**Remote control robot puppy: product brief**

**Who and why**
- Children aged three and up, who want a pet that answers them. Parents want no mess and no endless buying of batteries.
- The set holds a puppy that rolls about and barks, a handheld remote, a bowl, six treats and a charging lead. Feeding a coded treat picks a trick.

**What it must do**
- Sit, stand, lie down and rear up; roll both ways, turn, and spin on its hind feet.
- Roll at 0.2 m/s or more on a smooth floor. Go from sitting to lying within 2 s.
- Head looks at least 50° to either side.
- Take and hold a 4 g treat.
- Obey the remote from 3 m.

**Limits**
- On all fours: at most 260 mm long, 175 mm wide and 255 mm high.
- Whole set: at most 650 g.
- 3.7 V rechargeable supply, 40 minutes of play, charged within 2 hours.

**Must fit**
- Our stock charging lead: USB-A, 5 V, 0.5 A. Its flat blade is 11 × 1.6 mm and 12 mm long, with four strips at 2.5 mm pitch on both faces.

**Safety and abuse**
- Toy safety rules for three and up. Battery compartments open only with a tool, and their screws stay with the cover.
- Legs, ears and tail stay on under a 70 N pull.
- A child will force the legs and hold the wheels. Neither may break the drive.
- Dry indoor use, on hard floor and short carpet.

**Business**
- 100,000 sets a year.
- A middle-priced toy: cost decides between ways that work equally well.
- We mould plastic toys and assemble them by hand. Every slide in a mould must earn its place, and the line does no adjusting.

**Design reasoning**

**What the brief means in loads**

- I estimate the dog at 0.47 kg, or 4.6 N. Getting up lifts all but the hind legs about the hips: 0.36 kg × 9.81 × about 48 mm = 0.17 N m. With friction I allow 0.22 N m.
- Rolling on carpet, at a tenth of the weight and a 12 mm wheel radius, takes 0.46 N × 12 mm = 0.006 N m.
- The hard cases come from the child: a forced leg, a held wheel and a 70 N pull.

**1. One motor makes every pose**

A servo in each leg would give free poses, but needs four gear trains. All the poses asked for come from opening and closing the legs together, so both hind legs sit on one cross shaft and steel links carry the front legs along.

- The hips swing 112°, from -62° (sitting) to +50° (lying).
- The hip crank is 6.5 mm and the shoulder lever 15 mm, so the shoulders swing only about 43°. Equal cranks would swing the front legs as far as the hind ones, and they would no longer prop the chest.
- The tail has no motor. The floor lifts it through 52° to a stop, where it props the sitting or rearing dog.

**2. Each hind wheel has its own motor**

One motor for both wheels can't spin the dog on its hind feet, and steered front wheels would be in the air just then. So a motor lies in each thigh, and the front wheels roll freely.

The cost is sideways scrub when turning on all fours. The dog first draws its hips to -45°, which cuts the wheelbase from 126 to about 56 mm.

**3. Hip drive: hold without current, slip when forced**

- All three motors are the same 130 size, giving 3.7 mN m stalled and 13,000 rpm free.
- A worm and two spur stages give 30 × 3.6 × 3.6 = 389:1. A plain spur train would need current to hold a pose. The worm's 5.7° lead lies below its friction angle of about 8.5°, so it holds by itself.
- At 34% efficiency the hips get 3.7 mN m × 389 × 0.34 = 0.49 N m stalled, and 0.27 N m at 90°/s. The need is 0.22.
- The last stage has module 0.7. At 0.41 N m its teeth carry 0.41 N m / 12.6 mm = 33 N, or about 34 MPa at the root. With module 0.5 and as many teeth it would be 46 N and about 67 MPa, more than acetal bears.
- A toothed clutch slips when a leg is forced. Its spring is pressed 6.1 mm at about 5.2 N/mm, so 32 N × 8.5 mm × 1.5 (45° flanks with friction) = 0.41 N m.
- The cross shaft is 4 mm hexagon steel. At its 3.15 mm clip groove, 410 N mm / 6.1 mm³ = 67 MPa.
- A hollow potentiometer on the shaft reads the pose, also after the clutch has slipped.

**4. Links and shoulders**

When the dog sits, the hip crank is 23° from the link's line, so the link's lever is only 2.5 mm. A forced front paw then puts 0.41 N m / 2.53 mm = 162 N into the link before the clutch slips. With bearing friction I estimate 255 N.

The link is 1.21 mm steel with a 4.8 mm knee that clears the cross shaft. At 162 N it sees 70 MPa in bending plus 18 MPa direct. At 255 N it reaches about 140 MPa, the low end of DC01's yield. That leaves no margin, so before release it must change to a steel of higher yield, such as HC260LA. Ribs in the torso stop the shoulder hubs 1° past their range, so there the link is relieved.

**5. Wheel drive**

- The ratio is 44:1. At 200 rpm each wheel gives 0.018 N m, and a 24 mm tyre runs 0.25 m/s.
- Two idlers carry the drive down to the paw.
- Six acetal fingers grip a nylon hexagon and slip at 0.04 N m, below the nominal stall of 0.055. Behind fuse and bridge the two nearly meet, so the fuse is the second guard.

**6. The mouth does two jobs**

A separate charging socket would need another opening and more contacts. The treats instead carry a tongue of the charging blade's section, 11 × 1.6 mm, with strips at the same pitch. One slot, 11.6 × 2.1 mm, takes both. The outer contacts charge; the inner two read a resistor in the treat.

**7. Head turned by hand**

Nothing in the brief needs a driven neck. A hollow post turns 55° each way, a rubber ring gives friction, and a lug keeps the wires from twisting off.

**8. Materials and making**

At 100,000 a year, moulds pay for every plastic piece.

- **Shells:** ABS, in halves that part at a seam, with 1.6 to 2 mm walls and 1.5° of draft on the skin. Bearings and seats open toward the seam, so most need no slide.
- **Gears, hubs and wheels:** acetal. Worms and wheel gears are nylon, so that unlike plastics rub at the worms and at the wheels' slip fingers.
- **Ears and tyres:** TPE, for grip and soft edges.
- **Lenses, light rings and nose:** polycarbonate.
- **Links:** stamped and zinc plated.
- **Cross shaft:** sawn from hexagon bar and turned at both ends.
- **Contacts:** bent bronze wire, gilded.
- **Bought:** motors, 350 mAh cell, potentiometer, 28 mm speaker, switches, plugs, steel pins, 2.2 mm tapping screws and the lead.

**9. Wires**

- Ten cores pass through the neck post.
- Wheel motor wires run over the gearbox roof, behind a fence that keeps them off the link, then in a slack loop to a socket in each hip hub. The leg plugs in as it is keyed on.
- The cell's plug faces the belly hatch.

**10. Assembly and service**

1. Build the motors with their worms, then the legs, clutch, gearbox and head.
2. Lay the left crank, gearbox, tail, speaker, switch, board and head into the left torso half.
3. Add the right crank, close the right half and drive five screws.
4. Key on the legs, with one screw each.
5. Plug in the cell and screw on its cover.

The cell comes out by two captive screws, and a leg by one.

**11. Check against the brief**

| Target | Verdict |
|---|---|
| Size on all fours | Met: about 222 mm long (235 with the tail lifted), and at most about 158 wide and 228 high as the head turns |
| Set at most 650 g | Planned at 544 g; the parts estimate is nearer 580 g. To be weighed |
| 0.2 m/s | 0.25 m/s worked out; to be tested on a low cell |
| Sit to lie in 2 s | 112° / 90°/s = 1.2 s at full voltage; to be tested |
| Sit, stand, lie, rear, roll, turn, spin | Range and drives provided; balance and turning to be tested |
| Head 50° each way | Met: 55° |
| 4 g treat | Four contacts press with about 1 N each; grip to be tested |
| 3 m remote | To be tested |
| 40 minutes | Open, and to be tested: 350 mAh / 0.67 h allows a mean of 0.52 A, and both wheels running take about 0.9 A on top of 0.15 A for the electronics, so they may run about 40% of the time |
| Charge in 2 h | 350 / 250 mA = 1.4 h plus the taper; to be tested |
| Stock lead | Met: slot clears the blade by 0.6 and 0.5 mm, and contacts at its 2.5 mm pitch bear 4 mm along its strips |
| Battery covers | Met: screwed, with captive screws, whose 2.2 mm thread can't drop through the 1.8 mm hole |
| 70 N pull | To be tested on legs, ears and tail |
| Forced legs, held wheels | To be tested: forced legs slip at the clutch within their range, held wheels slip or trip the fuse; the link at 255 N, in the stronger steel, and the legs' end stops need a test too |
| Short carpet | 0.018 N m at each wheel against 0.006 needed in all; to be tested |
| Toy safety rules | To be tested |
| Cost | Not costed; to be worked out before release, also for the slides at the hatch's screw holes, ears' slots, neck bore and treats' pockets |
| No adjusting | Nothing drawn has a setting screw; whether the potentiometer's spread calls for a calibrated zero is to be worked out |
| No endless buying of batteries | The dog recharges, but the remote takes two AAA cells; the buyer must be asked whether that will do |

**Trade-offs I accept**

- Behind cell, fuse and bridge the hips stall at an estimated 0.35 N m, below the clutch's 0.41. If the legs are held, the fuse saves the motor, not the clutch.
- Continuous rolling, with 0.15 A for the electronics, empties the cell in about 20 minutes. This one stays open: the buyer has yet to say how much of play is rolling. If all of it, the cell must grow to about 700 mAh and charge faster.
- The wheels have no encoders, so moves are timed and will drift.
- The shoulder bearings are short, and let a front paw wobble by about 2 mm.
- No joint is sealed.

design.py (build123d, millimetres) builds the pieces and their assembly, and ends with product, the parts list, where each made piece names the folder of its shop programs. Its other words: bodies: what moves as one, the first standing still; joins: how the copies of a body hold; joints: a tree, each at 0 in the pose drawn; stops: copies that meet at the end of a range; loops: pins that close a linkage; couples: gears, screws, belts and cables; followers: pushed along until they touch; rolls: how it runs on the floor; springs: their two ends; cables: drawn only; order: each copy with the way it comes from, and how far; show: about six seconds of the product at work; along: threaded on before the wire is fixed; beside: lies by the product; yearly: how many are made in a year; spec: the ratings, loads, sizes and flows of such a product; drives: what moves each axis; tools: tool points with their payload. Part 1 of 4:

FILE: design.py
"""Remote-control robot puppy with its remote, bowl, treats and charging lead. The dog faces -y; its left side is +x."""

import math
from bisect import bisect
from functools import cache
from itertools import accumulate

from build123d import *


# ---- Mouldings and screws
WALL, LEG_WALL, CASE_WALL, RIB = 2.0, 1.8, 1.6, 1.4
DRAFT, SKIN_DRAFT = 0.6, 1.5
LIP_H, LIP_PLAY = 1.4, 0.1  # stepped lip between two shells
SCREW_D, SCREW_HEAD, SCREW_HEAD_H, WASHER_HEAD = 2.2, 4.2, 1.8, (6, 1.4)
PILOT, PASS_HOLE, POST_D, WELL_D, WELL_FLOOR, SPIGOT = 1.7, 2.5, 4.4, 4.7, 1.6, 1.4
WAIST_D, KEEP_HOLE = 1.5, 1.8  # a captive screw is driven once through the hole, which then keeps it by its waist
LEAD_IN = 0.5  # chamfer at the mouths of seats and bores
POST_OUT = LIP_H + SPIGOT  # how far the posts of torso and face reach past the seam
PIN_D, PIN_BOSS, PIN_PRESS, PIN_SEAT, PIN_RUN = 2.0, 4.4, 1.97, 2.04, 2.15  # steel pins of gears and wheels
BOARD_T = 1.2

# ---- Axes, as (y, z), and the pose
HIP, SHOULDER = (32, 70), (-25, 76.5)
REAR_SWING, FRONT_SWING = 16, -12  # how far the legs are spread
HIP_RANGE, OVERRUN = (-62, 50), 2  # from sitting to lying down; the hard stops lie so much further
TAIL_AT, TAIL_DROOP, TAIL_LIFT = (57, 77), -16, 52  # the tail hangs on its lower stop; the floor lifts it to the upper one, where it props the dog
NECK, NECK_LEAN = (0, -27, 104), 14
HEAD_TILT, HEAD_TURN, NECK_RANGE = 6, 48, 55

# ---- Torso: rounded masses that flow into each other; centre (y, z), half sizes (x, y, z), fullness
TORSO_CENTRE, TORSO_BLEND = (5, 70), 2.5
TORSO_MASSES = [((-33, 74), (27, 22.5, 20), 3.8), ((-10, 65.5), (25.5, 39, 25.5), 2.6), ((-5, 73), (24, 36, 31.5), 2.4), ((36, 69), (25.5, 33, 27.5), 2.2), ((31, 73), (23.5, 20.5, 19), 3.8)]
TORSO_SCREWS, RUMP_WEB = [(-44, 84), (6, 97.5), (41, 91), (58, 60), (5, 47.5)], 70  # and the way from the rump's post to the wall
BEARING_X, BEARING_OD, JOURNAL_D, JOURNAL_PLAY, LEVER_ROOM = (22, 27.5), 18, 14, 0.3, 24.6  # plain bearings of the legs
HATCH, HATCH_Y, HATCH_SCREW_X, HATCH_SEAT_Z = (37, 37), -17.5, 14.5, 48  # cell hatch in the belly
COVER_SCREW, COVER_SCREW_Z = (8, 4.3), 45.2  # length and waist
CELL, CELL_Z, CELL_BOARD, TAPE, TRAY_WALL = (20, 32, 7), 45.5, 4.5, (17, 22, 0.8), 1.3  # 702030 pouch cell, with 1.5 above it to swell
CELL_SOCKET_AT, CELL_SOCKET_TILT = (-43.8, 61.5), 45  # faces the hatch
SPEAKER_AT, SPEAKER_D, SPEAKER_H, SPEAKER_RIM_H = (24, 47.8), 28, 5, 1.1
GRILLE, GRILLE_PITCH, SPEAKER_RIBS = (8, 1.8), 3.8, 10.5  # sound slots in the belly
POWER_AT, POWER_TILT, POWER_BODY, POWER_LEVER, POWER_TRAVEL = (44, 47.8), 22, (8.6, 4.4, 4.5), (2, 1.5, 4), 2  # slide switch
SLIDER, SLIDER_FLANGE = (6, 3.2, 6.2), (11, 1.2)  # its cap, which stands 1.5 out of the belly
MAIN_BOARD, MAIN_BOARD_AT, BOARD_RIBS, BOARD_NOTCH = (33, 44), (-25.5, 74.8), (-18.5, 17), (1.5, 2)

# ---- Neck and collar, along the neck's axis
COLLAR_Z, COLLAR_H, COLLAR_BASE, COLLAR_BACK, COLLAR_TOP = -4.5, 9, (26.5, 25), 2.5, (16.5, 15.5)
COLLAR_RECESS, COLLAR_PEG, COLLAR_PEG_Y = (27, 2.5), 3, 15
NECK_D, NECK_SHAFT, NECK_WAIST, NECK_BORE = 22, 20, 17, 13
NECK_RIB_Z, NECK_RIB_T, NECK_END, NECK_LUG_R = -12.5, 3.2, -16, 10  # lower bearing and stop lug
NECK_RING, NECK_GROOVE, NECK_STOP_T = (14.6, 1.5), 14.8, 3  # friction ring, squeezed by a sixth, and stop rib
NECK_PLATE, NECK_PLATE_AT, NECK_RIBS_X = (32, 27, 2), (-5.5, 18), 13.5  # in the head

# ---- Head, from the neck's axis; outline as (x, z)
HEAD_OUTLINE = [(0, 7.2), (12, 8.2), (22, 11.2), (32, 15.5), (44, 22.5), (51.5, 32), (54, 45), (54, 62), (52, 77), (47.5, 88), (39, 101), (26, 111.3), (13, 115.8), (0, 117)]
FACE_POLE, FACE_DEPTH, BACK_POLE, BACK_DEPTH = 50, 50, 58, 46
MUZZLE = [(4, 9, 15), (11, 15, 16), (17, 20, 17), (23, 22, 17), (28, 22, 18), (34, 21, 20), (40, 23, 22), (47, 23.5, 22), (54, 20.5, 20), (59, 14, 17), (65, 7.5, 15), (74, 3.5, 14), (95, 2, 16), (118, 0, 16)]  # z, rise, half width
SWELLS = [(35, 37, 15, 14, 4.5), (27, 100, 18, 9, 3), (23, 33, 6, 8, -1.8), (3.5, 28.5, 9, 3.4, 0.9), (4, 23, 9, 3.2, -0.7), (0, 18, 11, 3.6, 0.6)]  # cheek, brow, dimple, lower lip, crease, chin: x, z, half sizes, rise
HEAD_SCREWS = [(20, 104), (37, 29)]
EYE, EYE_SIZE, EYE_LEAN, EYE_SLOPE = (31.3, -33, 70.5), (12, 18.5), 19, (0.72, 0.47)
PUPIL, PUPIL_UP, PUPIL_CROWN = (9.9, 14.8), 1.9, 3
EYE_STEP, EYE_FLANGE = 1.8, 1.4  # ring and lens lie behind each other in these steps
CUP_Y, CUP_SCREWS, EYE_BOARD = -12.5, 23.5, (28, 54)  # the board shuts the cup
LAMP_UP, LAMP_TUBE, LAMP_SEAT = 10.5, (6, 16), 9  # the infrared lamp at the top of each eye, in a black tube
NOSE_Z, NOSE_OUTLINE = 51, [(0, -7.8), (6.5, -5.2), (12, -1), (13, 2.8), (8.5, 6.2), (0, 7)]
NOSE_SEAT_Y, NOSE_SHOULDER_Y, NOSE_TIP_Y = -56.5, -69, -77
NOSE_PLAY, NOSE_TRAVEL = 0.4, 1.3  # to the switch's button, and to the stop
NOSE_SPRING, NOSE_SPRING_WIRE, NOSE_SPRING_COILS, NOSE_SPRING_FREE = (5, 6.5), 0.3, 5, 11.5
MOUTH_Z, MOUTH_HALF, MOUTH_UP, MOUTH_DOWN, FANG = 35.3, 15.3, 2.2, 3.8, (11, 2.4, 2)
KEY_SLOT, KEY_Z, GUIDE, GUIDE_Y, GUIDE_R, COMB_Y = (11.6, 2.1), 34.6, (16, 5.8), -66, 12, -49  # takes the flat plug and the treats
TONGUE_Y, TONGUE_R = -66.5, 18
MUZZLE_BOARD, MUZZLE_BOARD_AT, MUZZLE_SCREWS = (39, 13.5, 22.5), (-46, 43.5), [(16, 42.5), (-16, 42.5), (0, 62.5)]  # width, and reach down and up
CONTACT_D, CONTACT_Z, CONTACT_PITCH, CONTACT_RUN, CONTACT_BEND, CONTACT_R = 0.7, 38.4, 2.5, (15.5, 3.3, 2), 40, 1  # each presses with 1 N, 4 along the plug's strip
EAR_FAN, EAR_T, EAR_ROOT, EAR_DRAFT = (30, 65), 6.5, 15, 2.5
EAR = [(32, 55, -14, 21), (36, 56.5, -15, 22), (47, 56, -11, 22), (62, 56.5, -6, 22), (77, 55, -1, 22), (88, 50.5, 2, 20.5), (102, 40, 4, 19)]  # angle, reach, front rim, back
TENON_AT, TENON_ANGLE, TENON, TENON_Y, TENON_SCREW = (26.5, 68.5), 45, (4.5, 31, 12), (18.4, 21.4), 11.5  # ear's root: from, to, width

# ---- Legs, from their pivots: z, front y, back y, inner depth, outer depth. Seam: x at the pivot, splay
FRONT_LEG = [(-73.5, -38, -7.3, 16.5, 14.8), (-71, -37.8, -7.3, 16.3, 14.8), (-65.5, -39.4, -5.6, 17.5, 17.2), (-58, -34, -5, 14.5, 16.5), (-51, -24.5, -2.5, 11, 13.5), (-42, -18.5, 4, 9.5, 12.5), (-31, -17.5, 12, 8.5, 14), (-20, -18.5, 15.5, 7.2, 16.5), (-10, -18.5, 17, 6.8, 18), (-1, -16.5, 18, 6.6, 18), (16, -13.5, 18, 5, 17)]
REAR_LEG = [(-72.8, 1.5, 25.3, 13.5, 14), (-60, -3, 29.2, 13.5, 16.5), (-52, 2, 30.5, 12, 17), (-43, 4.5, 30.5, 10, 15), (-37, 2.5, 30.5, 9.5, 15.2), (-32, -6, 30.3, 9.5, 18.8), (-27, -12.5, 27.5, 9.5, 21.3), (-17, -20, 23.5, 9.5, 23.5), (-6, -22.5, 20.5, 8, 23.5), (14.5, -20.5, 19, 5.5, 22.5)]
FRONT_SEAM, REAR_SEAM, FRONT_ENDS, REAR_ENDS, LEG_FULLNESS = (34.5, 10.5), (35, 10), (2.5, 17), (7, 20), 2.25
FRONT_SCREWS, REAR_SCREWS = [(-3, -32), (-13.5, -55)], [(-14, -8), (9, -49)]
FRONT_WHEEL, FRONT_WHEEL_X, FRONT_AXLE_Y, TREADS = (25, 17), 47, -22, 20
REAR_WHEEL_D, REAR_AXLE_Y, RIM_D, TYRE_X = 24, 15.5, 18, (44.6, 53)
WHEEL_HEX, FINGER, WHEEL_SLIP = (7, 2), (1.1, 2.6), 0.04  # six fingers of the wheel press on a hexagon of its gear, and slip at so many N m
LEG_PAD_X, HUB_END_X, HUB_FLATS, KEY_WALL = 27.8, 35, 10, 3.5
FRONT_PIN, REAR_PIN, GEAR_PIN, IDLER_PIN, PINS_X = 26, 26, 18, 8, 34.5  # lengths, and where those of the rear leg begin

# ---- Tail: y, z, radius
TAIL = [(66, 79.5, 5), (72, 78.3, 5), (79.5, 71.5, 5.5), (86.5, 60, 6.2), (95.5, 50, 7), (107, 44.5, 8), (118, 46.5, 7.8), (124.5, 53.5, 6.2), (126.5, 61.5, 3.8)]
TAIL_DRUM, TAIL_HALF, TAIL_PIN, TAIL_WALL, TAIL_PEG = 17, 5.2, (5, 3.5), 1.6, 1.8  # its root and trunnions
TAIL_SLOT = [(55.4, 85), (66.4, 93), (80, 90), (80, 65.3), (64, 72.7)]  # in the rump; its ends are the tail's stops

# ---- Drives
MOTOR_D, MOTOR_FLATS, MOTOR_L, MOTOR_BOSS, MOTOR_SHAFT_L, MOTOR_TABS_X = 20.1, 15.1, 25, (6.1, 1.6), 9, 6.6  # size 130
MOTOR_RPM, MOTOR_STALL = 13000, 0.0037  # free and stalled (N m) at 3.7 V
EFFICIENCY = 0.34  # a greased nylon worm on acetal (lead 5.7 degrees, friction 0.15) gives 0.38, the spur gears 0.9
MODULE, OUTPUT_MODULE, BACKLASH, MESH_PLAY, PINION_TEETH, PINION_SHIFT = 0.5, 0.7, 0.1, 0.05, 10, 0.3
WORM_D, WORM_L, WORM_BORE, WORM_GROOVE, WORM_AT, HIP_MESH_AT = 5, 9, 1.95, 0.74, 7, 8  # pitch diameter, length, bore, groove; its middle and the hips' worm gear from the motor's face
HIP_WORM_TEETH, MIDDLE_TEETH, OUTPUT_TEETH = 30, 36, 36
LEG_WORM_TEETH, IDLER_TEETH, WHEEL_TEETH = 20, 23, 22
HIP_RATIO = HIP_WORM_TEETH * MIDDLE_TEETH * OUTPUT_TEETH / PINION_TEETH ** 2  # 389 : 1, and 0.49 N m stalled; getting up takes 0.17, with friction 0.22
WHEEL_RATIO = LEG_WORM_TEETH * WHEEL_TEETH / PINION_TEETH  # 44 : 1
MIDDLE_ANGLE, HIP_WORM_ANGLE, IDLER_ANGLE = 195, 138.5, -96
LEG_MOTOR_BACK, LEG_MOTOR_LEAN, LEG_MOTOR_X, LEG_CRADLES, LEG_GEAR_X = (3.3, -6.9), 20, 46, (7, 17), (38.4, 42.4)
GEARBOX_X, CASE_DEPTH, CASE_BOSS, CASE_ROOF, FENCE = -2, (-10.5, 14.4), 5.4, 84, (12, 2.2)
CASE_ROOM = [(-25.5, 55.7), (38, 55.7), (46.4, 64), (46.4, 76), (38, CASE_ROOF), (24, CASE_ROOF), (12, 82.3), (2.8, 82.3), (-1.3, 78), (-1.3, 71.3), (-25.5, 71.3)]
CASE_SCREWS, CASE_MOUNTS = [(45, 83.2), (-30.2, 68.8)], [(47.8, 59.2), (8, 87)]
MIDDLE_X, OUTPUT_X = (3.8, 7.5, 14), (8.6, 14.1)  # from the gearbox's split
SHAFT_AF, SHAFT_L, SHAFT_CHAMFER, SHAFT_PRESS, SLEEVE_D, SLEEVE_END = 4, 56, 0.7, 0.08, 10, 13.9
GROOVE, E_CLIP = (3.15, 0.65), (7, 3.2, 0.6)  # DIN 6799, size 3.2, for shafts of 4 to 5
DOG_D, DOG_X, DOG_SHANK, DOG_TEETH, DOG_TOOTH, DOG_TRACK = 20, (5, 12.2), 7.4, 18, 0.8, (7.2, 9.8)
SEAT_JOURNAL, SEAT_X = 7, (-6.1, -4.1, -1.5)  # the spring's seat: its flange from and to, and the end of its spigot
SPRING_D, SPRING_WIRE, SPRING_COILS, SPRING_FREE, HIP_SLIP = 10, 1.1, 4, 18.8, 0.41  # with 32 N the clutch slips at so many N m, when a leg is forced
SENSOR, SENSOR_ROTOR, SENSOR_BORE, SENSOR_LUG, SENSOR_TABS = (20, 4), 11, (8, 3.5), (8, 15.5), (2.5, 18)  # hollow-shaft potentiometer; its bore has a flat
LEVER_X, LINK_X, LINK_T, LINK_W, LINK_KNEE, LINK_FILLET, LINK_BORE = (19.3, 21.8), 16.8, 1.21, 7.4, (3.5, -4.8), 2, 4.55
LINK_SEAT_X = LINK_X + LINK_T + 0.1
HIP_LEVER, HIP_LEVER_ANGLE, SHOULDER_LEVER, SHOULDER_LEVER_ANGLE, STOP_ARC = 6.5, 96, 15, -90, 50
EYELET_D, HUB_WAY, HUB_WAY_R, HUB_CORES = 7, 3.4, 4.85, (2.2, 4.7)

# ---- Plugs on the boards
PLUG_X, PLUG_ROWS, PLUG_PITCH, SOCKET, PLUG_TOP = 11.5, (-10, -3, 4, 11), 2, (5.9, 4.5, 6), 8  # two ways, PH type
SENSOR_PLUG_Y, SENSOR_SOCKET = 2.5, (7.9, 4.5, 6)  # three ways, PH type
CELL_PITCH, CELL_SOCKET, CELL_PLUG_TOP = 2.5, (7.4, 5.75, 7), 9.8  # two ways, XH type
HEADER_PITCH, HEADER_PIN, HEADER_OUT, HEADER_TAIL, HEADER_SOCKET, HEADER_X = 2.54, 0.64, 6, 3, (5.08, 2.5, 8.5), 36  # a leg plugs into its hub
HARNESS_Y, MUZZLE_PLUG_Z, HARNESS_SOCKET, HARNESS_TOP = 3, 56.5, (12, 2.9, 4.2), 6.3  # ten ways at 1 mm, SH type
TACT, TACT_H, TACT_TRAVEL, TACT_LEGS = (6, 3.5), 5, 1.5, (6.5, 4.5)
EYE_PADS, MUZZLE_PADS, PAD_PITCH, LEAD_HOLE = (0, -14), (15.2, 50.5), 1.8, 0.7  # where the eyes' leads are soldered
WIRE_D, CELL_WIRE_D, LED_LEADS = 0.9, 1.2, 2.54

# ---- Remote, from the middle of its underside
REMOTE_AT, REMOTE_TURN = (42, -188), 40
REMOTE, REMOTE_SEAM, REMOTE_H, REMOTE_ROUND, PANEL, PANEL_Z = (57, 27.5), 13, 21.5, (11, 6), (42, 19.5), 20.3
PAW_X, PAD, PAD_Y, TOE, TOES, DANCE_D, DANCE_Y = 20, (16, 10), -5, (3.3, 4.6), [(-9, 3.5, 35), (0, 7.3, 0), (9, 3.5, -35)], 12, -10.5
KEY_TOP, MAT, MAT_T, REMOTE_BOARD = 22.3, (41, 19), 0.9, (43.5, 20)
BAY, BAY_Z, DOOR, DOOR_SCREW_X, DOOR_SCREW, REMOTE_SCREW_X = (50, 22.4), 12.6, (64, 26, 1.6), 28.4, (9.5, 5.6), 44  # for two AAA cells
AAA_D, AAA_L, AAA_Y, AAA_Z, CLIP, CLIP_SPRING, CLIP_BUTTON = 10.3, 44.3, 5.6, 7.1, (9, 0.4), 4, 0.9
LED_Y, LED_HOLES_Y = 24.2, 16

# ---- Bowl, treats and charging lead
BOWL_AT, BOWL_TURN = (-34, -276), 66
BOWL_D, BOWL_TOP_D, BOWL_H, BOWL_BELLY, DISH_D, DISH_FLOOR = 92, 80, 31, 8, 68, 5
TREAT_L, TREAT_W, TREAT_WAIST, TREAT_T, TREAT_LOBE, TREAT_OVAL = 54, 20, 11, 4.4, 4.6, (8, 3.8)
KEY_BOARD, KEY_T, KEY_OUT, KEY_LOW = (22, 11), 1.6, 14, -1.05  # the coded tongue of a treat
LEANING = [(121, 10, 47.2), (61, 10, 47.2), (-5, 1.5, 38.5), (185, 1.5, 38.5)]  # treats in the bowl: bearing, tip from the middle, slope
LEAD_AT, LEAD_TURN, LEAD_SPAN, LEAD_D = (126, -93), 80, 56, 2
FLAT_PLUG, USB_GRIP, USB_SHELL, USB_TURN, RELIEF = (32, 13, 6.5), (30, 16, 8), (12, 12, 4.5), -115, (4.8, 12)  # the shell is USB type A
FLAT_PLUG_END, FLAT_PLUG_BLADE, USB_NECK, TIE = (6, 14, 7.5), 12, (8, 7, 6), (8.4, 0.8, 5)


# ---- Drawing aids

SIDE, FACE_PLANE, BACK_PLANE = Plane.YZ, Plane.XZ, Plane((0, 0, 0), (-1, 0, 0), (0, 1, 0))
ON_BASE = (Align.CENTER, Align.CENTER, Align.MIN)


def sin(angle):
    return math.sin(math.radians(angle))


def cos(angle):
    return math.cos(math.radians(angle))


def tan(angle):
    return math.tan(math.radians(angle))


def toward(at, far, angle):
    return at[0] + far * cos(angle), at[1] + far * sin(angle)


def bearing(a, b):
    return math.degrees(math.atan2(b[1] - a[1], b[0] - a[0]))


def elbow(a, first, b, second):
    """The point that lies first from a and second from b, left of the line from a to b."""
    span = math.dist(a, b)
    return toward(a, first, bearing(a, b) + math.degrees(math.acos((first ** 2 + span ** 2 - second ** 2) / (2 * first * span))))


def peg(plane, at, start, end, d, draft=DRAFT):
    """A round post or hole along the plane's normal, d across at start and widening toward end."""
    axis = Plane(plane.from_local_coords((*at, start)), plane.x_dir, plane.z_dir * math.copysign(1, end - start))
    if not draft:
        return Solid.make_cylinder(d / 2, abs(end - start), axis)
    return Solid.make_cone(d / 2, d / 2 + abs(end - start) * tan(draft), abs(end - start), axis)


def slab(plane, at, start, end, size, turn=0, draft=DRAFT):
    """A rib or slot along the plane's normal, of that size at start and widening toward end."""
    grow = 2 * abs(end - start) * tan(draft)
    frames = [plane.location * Pos(*at, z) * Rot(0, 0, turn) for z in (start, end)]
    return Solid.make_loft([Wire.make_rect(size[0] + g, size[1] + g, Plane(f)) for f, g in zip(frames, (0, grow))], ruled=True)


def arc_block(plane, at, start, end, radii, middle, arc):
    """A piece of a ring about a point, along the plane's normal."""
    corner = lambda r, side: plane.from_local_coords((*toward(at, r, middle + side * arc / 2), start))
    edges = [*[Edge.make_three_point_arc(*[corner(r, s) for s in (-1, 0, 1)]) for r in radii], *[Edge.make_line(*[corner(r, s) for r in radii]) for s in (-1, 1)]]
    return Solid.extrude(Face(Wire(edges)), plane.z_dir * (end - start))


def pilot(plane, at, mouth, floor):
    """A drafted hole for a tapping screw."""
    return peg(plane, at, floor, mouth, PILOT - abs(floor - mouth) * tan(DRAFT))


def lead_in(plane, at, mouth, inward, size, deep=LEAD_IN):
    """The chamfer at the mouth of a round hole or of a slot, which leads inward (1 or -1) along the plane's normal."""
    ends = mouth + inward * (deep + 0.1), mouth - inward * 0.1
    return slab(plane, at, *ends, grown(size, -0.2), draft=45) if isinstance(size, tuple) else peg(plane, at, *ends, size - 0.2, 45)


def well(plane, at, floor):
    """A screw's well in a shell, from outside down to floor: the tube, and the holes in it."""
    mouth = floor - WELL_FLOOR - SPIGOT
    holes = [peg(plane, at, floor, 70, WELL_D), peg(plane, at, mouth, floor + 0.5, PASS_HOLE, 0), peg(plane, at, floor - WELL_FLOOR, mouth - 0.1, POST_D + 0.2, 0)]
    return peg(plane, at, mouth, 70, WELL_D + 2 * RIB), [*holes, lead_in(plane, at, mouth, 1, POST_D + 0.2)]


def through(rows, at):
    """The row at a station, on curves that pass through the given rows and never overshoot them."""
    k = min(max(bisect([r[0] for r in rows], at) - 1, 0), len(rows) - 2)
    rate = lambda i, c: (rows[i + 1][c] - rows[i][c]) / (rows[i + 1][0] - rows[i][0])

    def slope(i, c):
        p, q = rate(max(i - 1, 0), c), rate(min(i, len(rows) - 2), c)
        return 2 * p * q / (p + q) if p * q > 0 else 0

    h = rows[k + 1][0] - rows[k][0]
    t = min(max((at - rows[k][0]) / h, 0), 1)
    return [(1 + 2 * t) * (1 - t) ** 2 * rows[k][c] + t * (1 - t) ** 2 * h * slope(k, c) + t * t * (3 - 2 * t) * rows[k + 1][c] + t * t * (t - 1) * h * slope(k + 1, c) for c in range(1, len(rows[0]))]


def fade(t):
    t = min(max(t, 0), 1)
    return 1 - t * t * (3 - 2 * t)


def loop(points):
    """A smooth closed curve through points."""
    way = ((points[1] - points[-1]) * 8 - points[2] + points[-2]) / 12
    return Wire([Edge.make_spline([*points, points[0]], [way, way], parameters=list(range(len(points) + 1)), scale=False)])


def both_sides(half):
    """A closed outline from its right half, which begins and ends on the middle line."""
    return [*half, *[(-x, y) for x, y in half[-2:0:-1]]]


def inset(rings, wall):
    """The contours of a dome, moved inward by a wall's thickness."""
    normal = lambda i, j: (rings[i][(j + 1) % len(rings[i])] - rings[i][j - 1]).cross(rings[i + 1][j] - rings[max(i - 1, 0)][j]).normalized()
    moved = [[p - normal(i, j) * wall for j, p in enumerate(row)] for i, row in enumerate(rings[:-1])]
    crown = rings[-1]
    up = (crown[len(crown) // 4] - crown[0]).cross(crown[len(crown) // 2] - crown[0]).normalized()
    return [[Vector(p.X, p.Y, 0) for p in moved[0]], *moved[1:], [p - up * wall for p in crown]]


def dome(plane, rings, wall=0, past=0):
    """A loft through contours, from the rim on the plane up to a small crown. With wall, the room inside; it runs on past the rim."""
    rings = inset(rings, wall) if wall else rings
    if past:
        rings = [[p - Vector(0, 0, past) for p in rings[0]], *rings]
    return Solid.make_loft([loop([plane.from_local_coords(p) for p in row]) for row in rings])


def lip(plane, rings, male):
    """What makes the step between two shells: a plug that stands out of the one, and its recess in the other."""
    rim = inset(rings, WALL / 2 + (LIP_PLAY if male else -LIP_PLAY) / 2)[0]
    low, high = (-LIP_H + 0.2, 0.3) if male else (-1, LIP_H)
    return Solid.extrude(Face(loop([plane.from_local_coords((p.X, p.Y, low)) for p in rim])), plane.z_dir * (high - low))


def mirrored(part):
    with BuildPart() as other:
        add(part.mirror(Plane.YZ))
    return other.part


# ---- Skin of the torso

NECK_PLACE = Pos(NECK) * Rot(NECK_LEAN, 0, 0)
NECK_SIDE = Plane(NECK_PLACE * SIDE.location)


def torso_field(x, y, z):
    """About how far a point lies outside the torso: the masses, blended with the stump that carries the collar."""
    blend = lambda gaps, k: -k * math.log(sum(math.exp(-g / k) for g in gaps))
    masses = [((abs(x / a) ** n + abs((y - cy) / b) ** n + abs((z - cz) / c) ** n) ** (1 / n) - 1) * a for (cy, cz), (a, b, c), n in TORSO_MASSES]
    along = (y - NECK[1]) * cos(NECK_LEAN) + (z - NECK[2]) * sin(NECK_LEAN)
    up = (z - NECK[2]) * cos(NECK_LEAN) - (y - NECK[1]) * sin(NECK_LEAN) - COLLAR_Z
    stump = (math.hypot(x / COLLAR_BASE[0], (along - COLLAR_BACK) / COLLAR_BASE[1]) - 1) * COLLAR_BASE[1] + 0.2 * up + 0.012 * up ** 2
    return blend([blend(masses, TORSO_BLEND) + 1, -blend([-stump, 7 - up], 1.5) + 0.2], 2)


@cache
def torso_rings():
    rings = []
    for up in (87 * i / 17 for i in range(18)):
        row = []
        for turn in (360 * j / 56 - 90 for j in range(56)):
            way, near, far = Vector(52 * cos(turn) * cos(up), 36 * sin(turn) * cos(up), 30 * sin(up)), 0, 2
            for _ in range(20):
                p = Vector(TORSO_CENTRE) + way * (middle := (near + far) / 2)
                near, far = (middle, far) if torso_field(p.Z, p.X, p.Y) + tan(SKIN_DRAFT) * p.Z * cos(up) < 0 else (near, middle)
            row.append(p)
        rings.append(row)
    low, (a, b) = rings[-1][0], (rings[-1][j] - rings[-1][0] for j in (19, 37))
    normal = a.cross(b).normalized()
    return [*rings[:-1], [p - normal * (p - low).dot(normal) for p in rings[-1]]]


def collar_seat(wall=0):
    """All that lies above the deck on which the collar sits; the deck falls away a little from the seam, for draft."""
    return Solid.make_box(70, 70, 30).moved(NECK_PLACE * Pos(0, 0, COLLAR_Z - wall) * Rot(0, DRAFT, 0) * Pos(-10, -35, 0))


@cache
def torso_body(wall=0, past=0):
    return dome(SIDE, torso_rings(), wall, past).cut(collar_seat(wall))


def torso_x(at):
    """Half the torso's width at a point (y, z)."""
    return next(x / 2 for x in range(80) if torso_field(x / 2, *at) > 0)


# ---- Skin of the head

def eye_y(x, z):
    return EYE[1] + EYE_SLOPE[0] * (abs(x) - EYE[0]) + EYE_SLOPE[1] * (z - EYE[2])


def face_depth(x, z, reach):
    """How far the face stands before the seam: a dome with muzzle, cheeks and brows, flattened round each eye."""
    rise, half = through(MUZZLE, z)
    swell = rise * math.exp(-abs(x / half) ** 2.4) + sum(h * math.exp(-((s * x - cx) / a) ** 2 - ((z - cz) / b) ** 2) for cx, cz, a, b, h in SWELLS for s in (1, -1))
    rim = math.sqrt(1 - reach ** 2)
    depth = FACE_DEPTH * rim + swell * math.tanh(4 * rim)
    dx, dz = abs(x) - EYE[0], z - EYE[2]
    from_eye = math.hypot((dx * cos(EYE_LEAN) + dz * sin(EYE_LEAN)) / EYE_SIZE[0], (dz * cos(EYE_LEAN) - dx * sin(EYE_LEAN)) / EYE_SIZE[1])
    return depth - (eye_y(x, z) + depth) * fade((from_eye - 1.05) / 0.7) * fade((reach - 0.9) / 0.1)


@cache
def head_rings(front):
    outline = Edge.make_spline([Vector(p) for p in HEAD_OUTLINE], [Vector(1, 0), Vector(-1, 0)], scale=False)
    half = [HEAD_OUTLINE[0], *[tuple(outline.position_at(j / 36))[:2] for j in range(1, 36)], HEAD_OUTLINE[-1]]
    rim, pole = [Vector(p) for p in both_sides(half)], Vector(0, FACE_POLE if front else BACK_POLE)
    rings, count = [], 30 if front else 14
    for f in (i / (count - 1) for i in range(count)):
        up = 87 * (0.75 * f + 0.25 * f * f if front else f)
        row = [pole + (p - pole) * cos(up) * (1 - tan(SKIN_DRAFT) * sin(up)) for p in rim]
        rings.append([Vector(p.X, p.Y, face_depth(p.X, p.Y, cos(up)) if front else BACK_DEPTH * sin(up)) for p in row])
    low, high = rings[-1][0], rings[-1][36]
    return [*rings[:-1], [Vector(p.X, p.Y, low.Z + (high.Z - low.Z) * (p.Y - low.Y) / (high.Y - low.Y)) for p in rings[-1]]]


@cache
def head_body(front, wall=0, past=0):
    return dome(FACE_PLANE if front else BACK_PLANE, head_rings(front), wall, past)


def ear_spine(angle):
    """The middle line of the ear's L-shaped section, from root to front rim: radius, y, the way it faces, share of the thickness."""
    reach, front, back = through(EAR, angle)
    r, y = reach - EAR_T / 2 - 0.5, back - EAR_T / 2
    roof = y - front - EAR_T / 2
    bend = min(7, 0.8 * roof)
    return [*[(EAR_ROOT + (r - bend - EAR_ROOT) * k / 4, y, 90, 1) for k in range(4)],
            *[(r - bend + bend * cos(a), y - bend + bend * sin(a), a, 0.9) for a in (90, 60, 30, 0)],
            *[(r + tan(EAR_DRAFT) * (roof - bend) * k / 3, y - bend - (roof - bend) * k / 3, 0, 0.9) for k in (1, 2, 3)]]


def ear_point(angle, r, y):
    across = (TENON_Y[1] - y) * tan(EAR_DRAFT)
    return Vector(EAR_FAN[0] + r * cos(angle) - across * sin(angle), y, EAR_FAN[1] + r * sin(angle) + across * cos(angle))


def ear_body():
    """Sections that fan out from a point in the head; the first ones thin down to the round outer edge."""
    edge, sections = EAR[0][0], []
    steps = [0, *accumulate([6] * 4 + [3.5] * 6 + [2.6] * 4 + [3.5] * 6 + [6] * 4)]
    for angle, fill in [(edge, 0.3), (edge + 0.7, 0.6), (edge + 1.8, 0.83), (edge + 3.3, 0.97), (edge + 5.2, 1), (edge + 7.5, 1), (edge + 10, 1), (edge + 13, 1), (edge + 16.3, 1), *((a, 1) for a in range(52, 103, 5))]:
        spine, half = ear_spine(angle), fill * EAR_T / 2
        off = lambda r, y, a, t: ear_point(angle, r + t * cos(a), y + t * sin(a))
        points = [off(r, y, a, half * t) for r, y, a, t in spine] + [off(*spine[-1][:2], a, half) for a in (-45, -90, -135)] + [off(r, y, a, -half * t) for r, y, a, t in spine[::-1]]
        sections.append(Wire([Edge.make_spline(points, parameters=steps), Edge.make_line(points[-1], points[0])]))
    return Solid.make_loft(sections)


# ---- Skin of the legs and tail

LEGS = {"front": (FRONT_LEG, FRONT_SEAM, FRONT_ENDS), "rear": (REAR_LEG, REAR_SEAM, REAR_ENDS)}


def seam_x(leg, z):
    x, splay = LEGS[leg][1]
    return x - z * tan(splay)


@cache
def leg_body(leg, side, wall=0, past=0):
    """The outer (side 1) or inner (side -1) half of a left leg. With wall, the room inside; it runs on past the seam."""
    rows, _, (sole, top) = LEGS[leg]
    low, high = rows[0][0] + wall, rows[-1][0] - wall

    def station(z):
        (y0, y1, inner, outer), below, above = (through(rows, z + dz) for dz in (0, -1, 1))
        y0, y1 = y0 + wall * math.hypot(1, (above[0] - below[0]) / 2), y1 - wall * math.hypot(1, (above[1] - below[1]) / 2)
        crown = math.sqrt(1 - (max(z - high + top - wall, 0) / (top - wall + 0.1)) ** 2)
        edge = (sole - wall) * (1 - math.sqrt(1 - (max(low + sole - wall - z, 0) / (1.06 * (sole - wall))) ** 2))
        return z, (y0 + y1) / 2, (y1 - y0) / 2 * crown - edge, ((outer if side > 0 else inner) - wall) * crown - edge

    fine = [station(low + (high - low) * (1 - cos(180 * k / 900)) / 2) for k in range(901)]
    run, sections = [0, *accumulate(math.dist(a[:3], b[:3]) for a, b in zip(fine, fine[1:]))], []
    for k in range(34):
        z, y, half, depth = fine[min(bisect(run, run[-1] * k / 33 - 1e-9), 900)]
        lift = tan(SKIN_DRAFT) * (fade((z - low) / 15) - fade((high - z) / 15))  # sole and crown lean in from the seam
        at = lambda out, along: Vector(seam_x(leg, z) + side * out, y + along, z + lift * out)
        turns = [(t, (abs(cos(t)) ** LEG_FULLNESS + abs(sin(t)) ** LEG_FULLNESS) ** (-1 / LEG_FULLNESS)) for t in range(0, 181, 15)]
        arch = [at(depth * r * sin(t), (half - tan(SKIN_DRAFT) * depth * r * sin(t)) * r * cos(t)) for t, r in turns]
        base = [arch[-1], at(-past, -half), at(-past, half), arch[0]] if past else [arch[-1], arch[0]]
        sections.append(Wire([Edge.make_spline(arch, parameters=list(range(13))), *(Edge.make_line(a, b) for a, b in zip(base, base[1:]))]))
    return Solid.make_loft(sections)


def leg_x(leg, side, at):
    """Where the skin of a leg's half lies at a point (y, z) below its crown."""
    y0, y1, inner, outer = through(LEGS[leg][0], at[1])
    return seam_x(leg, at[1]) + side * (outer if side > 0 else inner) * (1 - abs((2 * at[0] - y0 - y1) / (y1 - y0)) ** LEG_FULLNESS) ** (1 / LEG_FULLNESS)


@cache
def tail_body(wall=0, past=0):
    """The left half: round sections along its middle line. With wall, the room inside; it runs on past the seam."""
    path = Edge.make_spline([Vector(0, y, z) for y, z, _ in TAIL], [Vector(0, 1, 0), Vector(0, 0.1, 1)], scale=False)
    run = [0, *accumulate(math.dist(a[:2], b[:2]) for a, b in zip(TAIL, TAIL[1:]))]
    radii, tip = [(s / run[-1], row[2] - wall) for s, row in zip(run, TAIL)], TAIL[-1][2]
    rings = [(path.position_at(k / 30), path.tangent_at(k / 30), through(radii, k / 30)[0]) for k in range(31)]
    (root, along, r), (end, way, _) = rings[0], rings[-1]
    rings = [(root - along * back, along, r) for back in (7, 4.5, 2.2)] + rings
    rings += [(end + way * (1.5 * tip - wall) * sin(a), way, (tip - wall) * cos(a) * 0.8) for a in (28, 50, 68, 80)]
    sections, side = [], Vector(1, 0, 0)
    for p, t, r in rings:
        arch = [p + t.cross(side) * r * cos(a) * (1 - tan(SKIN_DRAFT) * sin(a)) + side * r * sin(a) for a in range(0, 181, 20)]
        base = [arch[-1], arch[-1] - side * past, arch[0] - side * past, arch[0]] if past else [arch[-1], arch[0]]
        sections.append(Wire([Edge.make_spline(arch, parameters=list(range(10))), *(Edge.make_line(a, b) for a, b in zip(base, base[1:]))]))
    return Solid.make_loft(sections)


# ---- Lay-out of the gear trains, as (y, z)

def centres(a, b, module=MODULE):
    return module * ((a + b) / 2 + 0.95 * PINION_SHIFT * (PINION_TEETH in (a, b))) + MESH_PLAY


def meshed(at, teeth, turn, other_at, other_teeth):
    """How the other gear stands, when the first has a tooth at the angle turn."""
    line = bearing(at, other_at)
    return line + 180 + 180 / other_teeth + (line - turn) * teeth / other_teeth


def axle(pivot, swing, y, d):
    """The axle, in a leg's frame, of a wheel that stands on the floor."""
    return y, (d / 2 - pivot[1] - y * sin(swing)) / cos(swing)


FRONT_AXLE = axle(SHOULDER, FRONT_SWING, FRONT_AXLE_Y, FRONT_WHEEL[0])
REAR_AXLE = axle(HIP, REAR_SWING, REAR_AXLE_Y, REAR_WHEEL_D)
MIDDLE_AT = toward(HIP, centres(OUTPUT_TEETH, PINION_TEETH, OUTPUT_MODULE), MIDDLE_ANGLE)
HIP_WORM_GEAR_AT = toward(MIDDLE_AT, centres(MIDDLE_TEETH, PINION_TEETH), HIP_WORM_ANGLE)
HIP_MOTOR_AT = (HIP_WORM_GEAR_AT[0] - HIP_MESH_AT, HIP_WORM_GEAR_AT[1] - centres(HIP_WORM_TEETH, WORM_D / MODULE))
LEG_MOTOR_WAY = LEG_MOTOR_LEAN - 90
LEG_MOTOR_AT = toward(LEG_MOTOR_BACK, MOTOR_L, LEG_MOTOR_WAY)
LEG_WORM_GEAR_AT = toward(toward(LEG_MOTOR_AT, WORM_AT, LEG_MOTOR_WAY), centres(LEG_WORM_TEETH, WORM_D / MODULE), LEG_MOTOR_LEAN)
UPPER_IDLER_AT = toward(LEG_WORM_GEAR_AT, centres(PINION_TEETH, IDLER_TEETH), IDLER_ANGLE)
LOWER_IDLER_AT = elbow(UPPER_IDLER_AT, centres(IDLER_TEETH, IDLER_TEETH), REAR_AXLE, centres(IDLER_TEETH, WHEEL_TEETH))
HUB_WAY_ANGLE = HIP_LEVER_ANGLE - 90
HIP_PIN = toward(HIP, HIP_LEVER, HIP_LEVER_ANGLE)
SHOULDER_PIN = toward(SHOULDER, SHOULDER_LEVER, SHOULDER_LEVER_ANGLE)
LINK_L = math.dist(HIP_PIN, SHOULDER_PIN)


def shoulder_turn(hips):
    """How far the links turn the front legs when the hips turn."""
    pin = elbow(toward(HIP, HIP_LEVER, HIP_LEVER_ANGLE + hips), LINK_L, SHOULDER, SHOULDER_LEVER)
    return round(bearing(SHOULDER, pin) - SHOULDER_LEVER_ANGLE, 1)


SHOULDER_RANGE = math.floor(shoulder_turn(HIP_RANGE[1])), math.ceil(shoulder_turn(HIP_RANGE[0]))


# ---- Torso

POWER_TURN = Rot(POWER_TILT + 180, 0, 0)
POWER_PLACE = Pos(0, *POWER_AT) * POWER_TURN * Pos(0, 0, -POWER_BODY[2])
POWER_SIDE = Plane(Pos(0, *POWER_AT) * Rot(POWER_TILT, 0, 0) * SIDE.location)
CELL_SOCKET_SIDE = Plane(Pos(0, *CELL_SOCKET_AT) * Rot(CELL_SOCKET_TILT, 0, 0) * SIDE.location)
HATCH_SCREW = (HATCH_SCREW_X, HATCH_Y)


def hatch_prism(play=0):
    """The belly's opening; it narrows away from the seam, for draft."""
    with BuildPart() as prism:
        with BuildSketch(Plane.XY.offset(30)):
            w, h = HATCH[0] / 2 - play, HATCH[1] / 2 - play
            with Locations((0, HATCH_Y)):
                Polygon((0, -h), (w - 6, -h + 0.2), (w, -5), (w, 5), (w - 6, h - 0.2), (0, h), (6 - w, h - 0.2), (-w, 5), (-w, -5), (6 - w, -h + 0.2), align=None)
        extrude(amount=HATCH_SEAT_Z - 30)
    return prism.part


@cache
def torso_openings():
    """All that is cut into a half from its seam: neck, collar pegs, tail, hatch, sound slots and the switch's slider."""
    neck, slot = Plane(NECK_PLACE), Wire.make_polygon(TAIL_SLOT)
    return [peg(neck, (0, 0), NECK_END - 2, 5, NECK_WAIST + JOURNAL_PLAY, 0),
            *[peg(neck, (0, y), COLLAR_Z - WALL - 0.5, 5, COLLAR_PEG + 0.2, 0) for y in (-COLLAR_PEG_Y, COLLAR_PEG_Y)],
            Solid.make_loft([slot.offset_2d(by, Kind.INTERSECTION).moved(SIDE.location * Pos(0, 0, x)) for x, by in ((TAIL_HALF + 0.3, 0.01), (-3, 0.1))], ruled=True),
            hatch_prism(),
            *[slab(SIDE, (SPEAKER_AT[0] + k * GRILLE_PITCH, 38), GRILLE[0], -3, (GRILLE[1], 16.4)) for k in range(-2, 3)],
            slab(POWER_SIDE, (0, 0.2 - SLIDER[2] / 2), (SLIDER[0] + POWER_TRAVEL + 0.6) / 2, -3, (SLIDER[1] + 0.3, SLIDER[2]))]


def hatch_pilot():
    """The hole for a screw of the hatch, wide as far as the screw's waist reaches."""
    return peg(Plane.XY, HATCH_SCREW, 20, HATCH_SEAT_Z + 7, PILOT, 0).fuse(peg(Plane.XY, HATCH_SCREW, 20, COVER_SCREW_Z + COVER_SCREW[1], PASS_HOLE, 0))


def shoulder_stops():
    """Two ribs that the shoulder hub's lug meets, so that a forced paw doesn't load the link."""
    faces = [(SHOULDER_LEVER_ANGLE + end + side * (OVERRUN + STOP_ARC) / 2, side) for end, side in zip(SHOULDER_RANGE, (-1, 1))]
    ribs = [slab(SIDE, toward(toward(SHOULDER, BEARING_OD / 2 + 0.5, angle), 3.5, angle + 90 * side), LEVER_X[0] + 0.1, 40, (5, 7), angle) for angle, side in faces]
    return [rib.cut(peg(SIDE, SHOULDER, BEARING_X[0], LINK_X, BEARING_OD + 0.6)) for rib in ribs]


def torso_ribs():
    w, h = POWER_BODY[1:]
    return [peg(SIDE, SHOULDER, BEARING_X[0], 40, BEARING_OD), peg(SIDE, HIP, BEARING_X[0] - 0.3, 40, LEVER_ROOM - 1), *shoulder_stops(),
            slab(NECK_SIDE, (0, NECK_RIB_Z), 0, 40, (25, NECK_RIB_T)),
            slab(NECK_SIDE, (NECK_STOP_T / 2, (NECK_RIB_Z + COLLAR_Z) / 2), 0, 40, (NECK_STOP_T, COLLAR_Z - NECK_RIB_Z - 1)),
            peg(SIDE, TAIL_AT, TAIL_HALF + 0.3, 40, TAIL_PIN[0] + 2 * TAIL_WALL),
            slab(CELL_SOCKET_SIDE, (0, -CELL_SOCKET[2] / 2), 0, 40, grown(CELL_SOCKET[1:], 2.6)).cut(slab(CELL_SOCKET_SIDE, (0, -CELL_SOCKET[2] / 2), 26, -1, grown(CELL_SOCKET[1:], -1.2))),
            *[slab(SIDE, (MAIN_BOARD_AT[0] + y, MAIN_BOARD_AT[1] + BOARD_T / 2), MAIN_BOARD[0] / 2 - BOARD_NOTCH[0] - 1.5, 40, (RIB, 4.2)) for y in BOARD_RIBS],
            *[slab(SIDE, (SPEAKER_AT[0] + y, SPEAKER_AT[1] - 3), 4, 40, (RIB, 11.4)) for y in (-SPEAKER_RIBS, SPEAKER_RIBS)],
            slab(POWER_SIDE, (0, h / 2 - 1), 0, 40, (w + 2.6, h + 4.4)).cut(slab(POWER_SIDE, (0, h / 2), 26, -1, grown((w, h), -1.4))),
            slab(SIDE, (HATCH_Y, HATCH_SEAT_Z + 2.8), HATCH_SCREW_X - POST_D / 2, 40, (POST_D + 0.4, 5.2))]

def torso_pockets():
    """Seats that are open toward the seam, each with its lead-in: bearings, tail, the cell's socket, board, speaker and switch."""
    (long, w, h), bore, (wide, *socket) = POWER_BODY, JOURNAL_D + JOURNAL_PLAY, CELL_SOCKET
    board, board_end = [(MAIN_BOARD_AT[0] + y, MAIN_BOARD_AT[1] + BOARD_T / 2) for y in BOARD_RIBS], MAIN_BOARD[0] / 2 - BOARD_NOTCH[0]
    return [*[peg(SIDE, at, BEARING_X[1] + 2, BEARING_X[0] - 1, bore - 0.05) for at in (HIP, SHOULDER)], *[lead_in(SIDE, at, BEARING_X[0], 1, bore, 0.8) for at in (HIP, SHOULDER)],
            peg(SIDE, HIP, BEARING_X[0], LINK_X, LEVER_ROOM),
            peg(SIDE, TAIL_AT, 13, 0, TAIL_PIN[0] + 0.15), lead_in(SIDE, TAIL_AT, TAIL_HALF + 0.3, 1, TAIL_PIN[0] + 0.3),
            slab(CELL_SOCKET_SIDE, (0, -socket[1] / 2), wide / 2 + 0.1, -3, grown(socket, 0.1)), lead_in(CELL_SOCKET_SIDE, (0, -socket[1] / 2), 0, 1, grown(socket, 0.1), 0.4),
            *[slab(CELL_SOCKET_SIDE, (0, z), wide / 2 - 0.4, -3, (across, 4), draft=0) for z, across in ((1, 1.8), (-socket[1] - 1, socket[0] + 0.05))],
            *[slab(SIDE, at, board_end + 0.1, 10, (3, BOARD_T + 0.1), draft=0) for at in board], *[lead_in(SIDE, at, board_end - 1.5, 1, (3, BOARD_T + 0.1)) for at in board],
            peg(Plane.XY, (0, SPEAKER_AT[0]), SPEAKER_AT[1] - 0.05, SPEAKER_AT[1] + SPEAKER_RIM_H + 0.05, SPEAKER_D + 0.2, 0),
            peg(Plane.XY, (0, SPEAKER_AT[0]), SPEAKER_AT[1], SPEAKER_AT[1] + SPEAKER_H, SPEAKER_D - 3.6, 0),
            *[lead_in(SIDE, (SPEAKER_AT[0] + y, SPEAKER_AT[1] + SPEAKER_RIM_H / 2), 4, 1, (3, SPEAKER_RIM_H + 0.1), 0.8) for y in (-SPEAKER_RIBS, SPEAKER_RIBS)],
            slab(POWER_SIDE, (0, h / 2), long / 2 + 0.1, -3, (w + 0.1, h + 0.1)), lead_in(POWER_SIDE, (0, h / 2), 0, 1, (w + 0.1, h + 0.1), 0.4),
            slab(POWER_SIDE, (0, 0.3 - SLIDER_FLANGE[1] / 2), (SLIDER_FLANGE[0] + POWER_TRAVEL + 0.6) / 2, -3, (SLIDER[1] + 0.2, SLIDER_FLANGE[1] + 1.1)),
            slab(POWER_SIDE, (0, h + 1), long / 2 - 1, -3, (1.6, 3), draft=0)]


def torso_half(left):
    """Both halves are drawn at +x. The left one has the posts and the lip, the right one the screws' wells."""
    wells = [well(SIDE, at, WELL_FLOOR + POST_OUT) for at in TORSO_SCREWS]
    posts = [(at, -POST_OUT) for at in TORSO_SCREWS] + [(at, GEARBOX_X + CASE_WALL) for at in CASE_MOUNTS]
    web = slab(SIDE, toward(TORSO_SCREWS[2], POST_D / 2 + 0.5, RUMP_WEB), 0.2, 40, (3, POST_D - 1), RUMP_WEB)
    with BuildPart() as room:
        add(torso_body(WALL, 3))
        add(torso_ribs(), mode=Mode.SUBTRACT)
        add([*[peg(SIDE, at, x, 40, POST_D) for at, x in posts], web] if left else [tube for tube, _ in wells], mode=Mode.SUBTRACT)
    with BuildPart() as half:
        add(torso_body())
        add([peg(SIDE, at, BEARING_X[1], BEARING_X[0] + 0.5, BEARING_OD - 0.6) for at in (HIP, SHOULDER)])
        if left:
            add(lip(SIDE, torso_rings(), True).cut(collar_seat(WALL + 1)))
            add([peg(SIDE, at, -POST_OUT, 1, POST_D) for at in TORSO_SCREWS])
        else:
            add(lip(SIDE, torso_rings(), False).cut(collar_seat(WALL + 0.8)), mode=Mode.SUBTRACT)
        add(room.part, mode=Mode.SUBTRACT)
        add(torso_openings(), mode=Mode.SUBTRACT)
        add([*torso_pockets(), hatch_pilot()], mode=Mode.SUBTRACT)
        for end, side in zip(HIP_RANGE, (-1, 1)):  # hard stops for the hip hub's lug
            add(arc_block(SIDE, HIP, LEVER_X[0] + 0.1, BEARING_X[0] + 0.5, (BEARING_OD / 2 + 0.3, LEVER_ROOM / 2 + 0.4), HIP_LEVER_ANGLE + end + side * (OVERRUN + STOP_ARC * 0.75), STOP_ARC / 2))
        if left:
            add([pilot(SIDE, at, x - 1, min(x + 9, torso_x(at) - 2.5)) for at, x in posts], mode=Mode.SUBTRACT)
        else:
            add([hole for _, holes in wells for hole in holes], mode=Mode.SUBTRACT)
    return half.part


def make_torso_left():
    return torso_half(True)


def make_torso_right():
    return mirrored(torso_half(False))


def make_cell_cover():
    """A tray: the cell is taped to a bed of ribs, between four walls."""
    bed, tray = CELL_Z - TAPE[2], grown(CELL[:2], 0.6)
    with BuildPart() as inside:
        add(torso_body(WALL, 3))
        add(peg(Plane.XY, HATCH_SCREW, HATCH_SEAT_Z, 38, WELL_D + 2.2), mode=Mode.SUBTRACT)
        add([slab(Plane.XY, (x, HATCH_Y + CELL_BOARD / 2), bed, 38, (CASE_WALL, TAPE[1])) for x in (1.5, 4.5, 7.5)], mode=Mode.SUBTRACT)
        add(slab(Plane.XY, (0, HATCH_Y), HATCH_SEAT_Z - 0.1, 38, grown(tray, 2 * TRAY_WALL)).cut(slab(Plane.XY, (0, HATCH_Y), 37, 50, tray)), mode=Mode.SUBTRACT)
    with BuildPart() as cover:
        add(torso_body())
        add(hatch_prism(0.25), mode=Mode.INTERSECT)
        add(inside.part, mode=Mode.SUBTRACT)
        add([peg(Plane.XY, HATCH_SCREW, COVER_SCREW_Z, 38, WELL_D), peg(Plane.XY, HATCH_SCREW, 44, 50, KEEP_HOLE, 0), peg(Plane.XY, HATCH_SCREW, COVER_SCREW_Z + 1, 50, PASS_HOLE, 0)], mode=Mode.SUBTRACT)
        mirror(about=Plane.YZ)
    return cover.part


def make_power_slider():
    """A ribbed cap on the switch's lever; the belly keeps it by its flange."""
    long, wide, out = SLIDER
    with BuildPart() as slider:
        add([slab(Plane.XY, (0, 0), out, 0.2, (long, wide - 0.15)), slab(Plane.XY, (0, 0), 0.1, 0.1 + SLIDER_FLANGE[1], (SLIDER_FLANGE[0], wide), draft=0)])
        add([slab(Plane.XY, (x, 0), out - 0.4, out + 0.1, (0.6, wide + 1), draft=30) for x in (-1.8, 0, 1.8)], mode=Mode.SUBTRACT)
        add([slab(Plane.XY, (0, 0), POWER_LEVER[2], 0, grown(POWER_LEVER[:2], -0.05), draft=0), lead_in(Plane.XY, (0, 0), 0.1, 1, POWER_LEVER[:2], 0.3)], mode=Mode.SUBTRACT)
    return slider.part


def collar_cone(wall=0):
    size = lambda h: [base + (top - base) * h / COLLAR_H - 1.45 * wall for base, top in zip(COLLAR_BASE, COLLAR_TOP)]
    return Solid.make_loft([Wire([Edge.make_ellipse(*size(h), Plane((0, COLLAR_BACK * (1 - h / COLLAR_H), COLLAR_Z + h)))]) for h in (-wall / 4, COLLAR_H - wall)], ruled=True)


def make_collar():
    floor, pegs = COLLAR_Z + COLLAR_H - COLLAR_RECESS[1], [(0, -COLLAR_PEG_Y), (0, COLLAR_PEG_Y)]
    with BuildPart() as room:
        add(collar_cone(CASE_WALL))
        add([peg(Plane.XY, (0, 0), floor - CASE_WALL, 10, COLLAR_RECESS[0] + 2), *[peg(Plane.XY, at, COLLAR_Z - WALL, 10, COLLAR_PEG - 0.1) for at in pegs]], mode=Mode.SUBTRACT)
    with BuildPart() as collar:
        add(collar_cone())
        fillet(collar.edges().sort_by(Axis.Z)[-1], 0.8)
        add([peg(Plane.XY, at, COLLAR_Z - WALL, COLLAR_Z + 1, COLLAR_PEG - 0.1) for at in pegs])
        add(room.part, mode=Mode.SUBTRACT)
        add([peg(Plane.XY, (0, 0), floor, 10, COLLAR_RECESS[0]), peg(Plane.XY, (0, 0), -3, 10, NECK_SHAFT + 0.5, 0)], mode=Mode.SUBTRACT)
    return collar.part


NECK_TO_HEAD = Rot(-NECK_LEAN - HEAD_TILT, 0, 0)
HEAD_PLACE = NECK_PLACE * Rot(0, 0, HEAD_TURN) * NECK_TO_HEAD


def neck_bore():
    floor = COLLAR_Z + COLLAR_H - COLLAR_RECESS[1]
    return peg(Plane.XY, (0, 0), NECK_END - 5, floor, NECK_BORE - 0.9).fuse(peg(Plane.XY, (0, 0), COLLAR_Z + 2.5, 40, NECK_SHAFT - 3.6))


def make_neck():
    """A hollow post: its plate is trapped in the head, its waist turns in the torso, and its shoulder keeps the collar on."""
    floor, waist, groove, shaft = COLLAR_Z + COLLAR_H - COLLAR_RECESS[1] + 0.1, NECK_WAIST / 2, NECK_GROOVE / 2, NECK_SHAFT / 2
    under, lug, lean = NECK_RIB_Z - NECK_RIB_T / 2 - 0.2, NECK_RIB_Z + NECK_RIB_T / 2 + 0.6, 0.15  # shoulders lean, for draft
    plate = Plane(NECK_TO_HEAD * SIDE.location)
    with BuildPart() as neck:
        with BuildSketch(Plane.XZ):
            Polygon((0, NECK_END - 0.7), (shaft, NECK_END + 0.5), (shaft, under - lean), (waist, under),
                    (waist, NECK_RIB_Z - 1 - lean), (groove, NECK_RIB_Z - 1), (groove, NECK_RIB_Z + 1), (waist, NECK_RIB_Z + 1 + lean), (waist, COLLAR_Z + 0.1),
                    (shaft, COLLAR_Z + 0.1 + lean), (shaft, floor), (NECK_D / 2, floor + lean), (NECK_D / 2, 30), (0, 30), align=None)
        revolve(axis=Axis.Z)
        split(bisect_by=Plane(NECK_TO_HEAD * Pos(0, 0, NECK_PLATE_AT[1])), keep=Keep.BOTTOM)
        add([slab(plate, NECK_PLATE_AT, s * NECK_PLATE[0] / 2, 0, NECK_PLATE[1:]) for s in (1, -1)])
        with BuildSketch(Plane.XZ.rotated((0, 0, NECK_RANGE - 180))):  # the stop lug
            Polygon((waist - 1, lug), (NECK_LUG_R, lug + 2 * lean), (NECK_LUG_R, lug + 3 - 2 * lean), (waist - 1, lug + 3), align=None)
        revolve(axis=Axis.Z, revolution_arc=180 - 2 * NECK_RANGE)
        add(neck_bore(), mode=Mode.SUBTRACT)
    return neck.part


def tail_drum(wall=0, past=0):
    return peg(SIDE, TAIL_AT, TAIL_HALF - wall, -past, TAIL_DRUM - 2 * wall)


def tail_half(left):
    """A drum that shuts the rump's slot and turns on a trunnion. The left half has two pegs that locate the right one."""
    pegs = [TAIL[2][:2], TAIL[6][:2]]
    with BuildPart() as room:
        add([tail_body(TAIL_WALL, 1), tail_drum(TAIL_WALL, 1)])
        add([peg(SIDE, at, 0, 10, TAIL_PEG + 1.9) for at in pegs], mode=Mode.SUBTRACT)
    with BuildPart() as half:
        add([tail_body(), tail_drum(), peg(SIDE, TAIL_AT, TAIL_HALF + TAIL_PIN[1], TAIL_HALF - 0.5, TAIL_PIN[0] - 0.1)])
        chamfer(half.faces().sort_by(Axis.X)[-1].edges(), LEAD_IN)
        add(room.part, mode=Mode.SUBTRACT)
        if left:
            add([peg(SIDE, at, -2, 0.5, TAIL_PEG - 0.1) for at in pegs])
        else:
            add([peg(SIDE, at, 3, -1, TAIL_PEG) for at in pegs], mode=Mode.SUBTRACT)
    return half.part


def make_tail_left():
    return tail_half(True)


def make_tail_right():
    return mirrored(tail_half(False))


# ---- Head

TENON_PLANE = Plane((TENON_AT[0], sum(TENON_Y) / 2, TENON_AT[1]), (0, 1, 0), (cos(TENON_ANGLE), 0, sin(TENON_ANGLE)))
EAR_SCREW = toward(TENON_AT, TENON_SCREW, TENON_ANGLE)
CUP_POSTS = [toward((EYE[0], EYE[2]), s * CUP_SCREWS, 90 + EYE_LEAN) for s in (1, -1)]


def pairs(points):
    return [(s * x, z) for x, z in points for s in (1, -1)]


def eye_wire(size, behind, up=0, flat=False):
    """An oval of the left eye as seen from the front, on the eye's slanted plane or on one that lies so far behind it."""
    centre = toward((EYE[0], EYE[2]), up, 90 + EYE_LEAN)
    points = [toward(toward(centre, size[0] * cos(t), EYE_LEAN), size[1] * sin(t), 90 + EYE_LEAN) for t in range(0, 360, 15)]
    return loop([Vector(x, behind if flat else eye_y(x, z) + behind, z) for x, z in points])


def eye_prism(size, start, end, up=0, draft=0):
    return Solid.make_loft([eye_wire(size, start, up), eye_wire(grown(size, (end - start) * tan(draft)), end, up)], ruled=True)


def grown(size, by):
    return size[0] + by, size[1] + by


def nose_wire(y, by=0, share=1):
    """The nose's outline, grown all round or scaled."""
    return loop([Vector(x * share * (1 + by / 13), y, NOSE_Z + z * share * (1 + by / 7.4)) for x, z in both_sides(NOSE_OUTLINE)])


def mouth_outline(play=0):
    with BuildSketch() as mouth:
        with BuildLine():
            ThreePointArc((-MOUTH_HALF, MOUTH_Z), (0, MOUTH_Z + MOUTH_UP), (MOUTH_HALF, MOUTH_Z))
            ThreePointArc((-MOUTH_HALF, MOUTH_Z), (0, MOUTH_Z - MOUTH_DOWN), (MOUTH_HALF, MOUTH_Z))
        make_face()
        fillet(mouth.vertices(), 0.5)
        if play:
            offset(amount=-play)
    return mouth.sketch


def neck_notch(front):
    """The head's opening for the neck, open toward the seam."""
    post = peg(Plane(NECK_TO_HEAD.inverse()), (0, 0), -5, 16, NECK_D + 0.3, 0)
    return post.fuse(slab(Plane(NECK_TO_HEAD.inverse()), (0, 5), -5, 16, (NECK_D + 0.3, 10), draft=0)) if front else post


def neck_ribs(plane):
    return [slab(plane, (s * NECK_RIBS_X, 11), 0, 70, (RIB, 22)) for s in (1, -1)]


def neck_slots(plane, depth):
    return [slab(plane, (s * NECK_RIBS_X, NECK_PLATE_AT[1]), depth + 0.15, -2, (3, NECK_PLATE[2] + 0.05)) for s in (1, -1)]
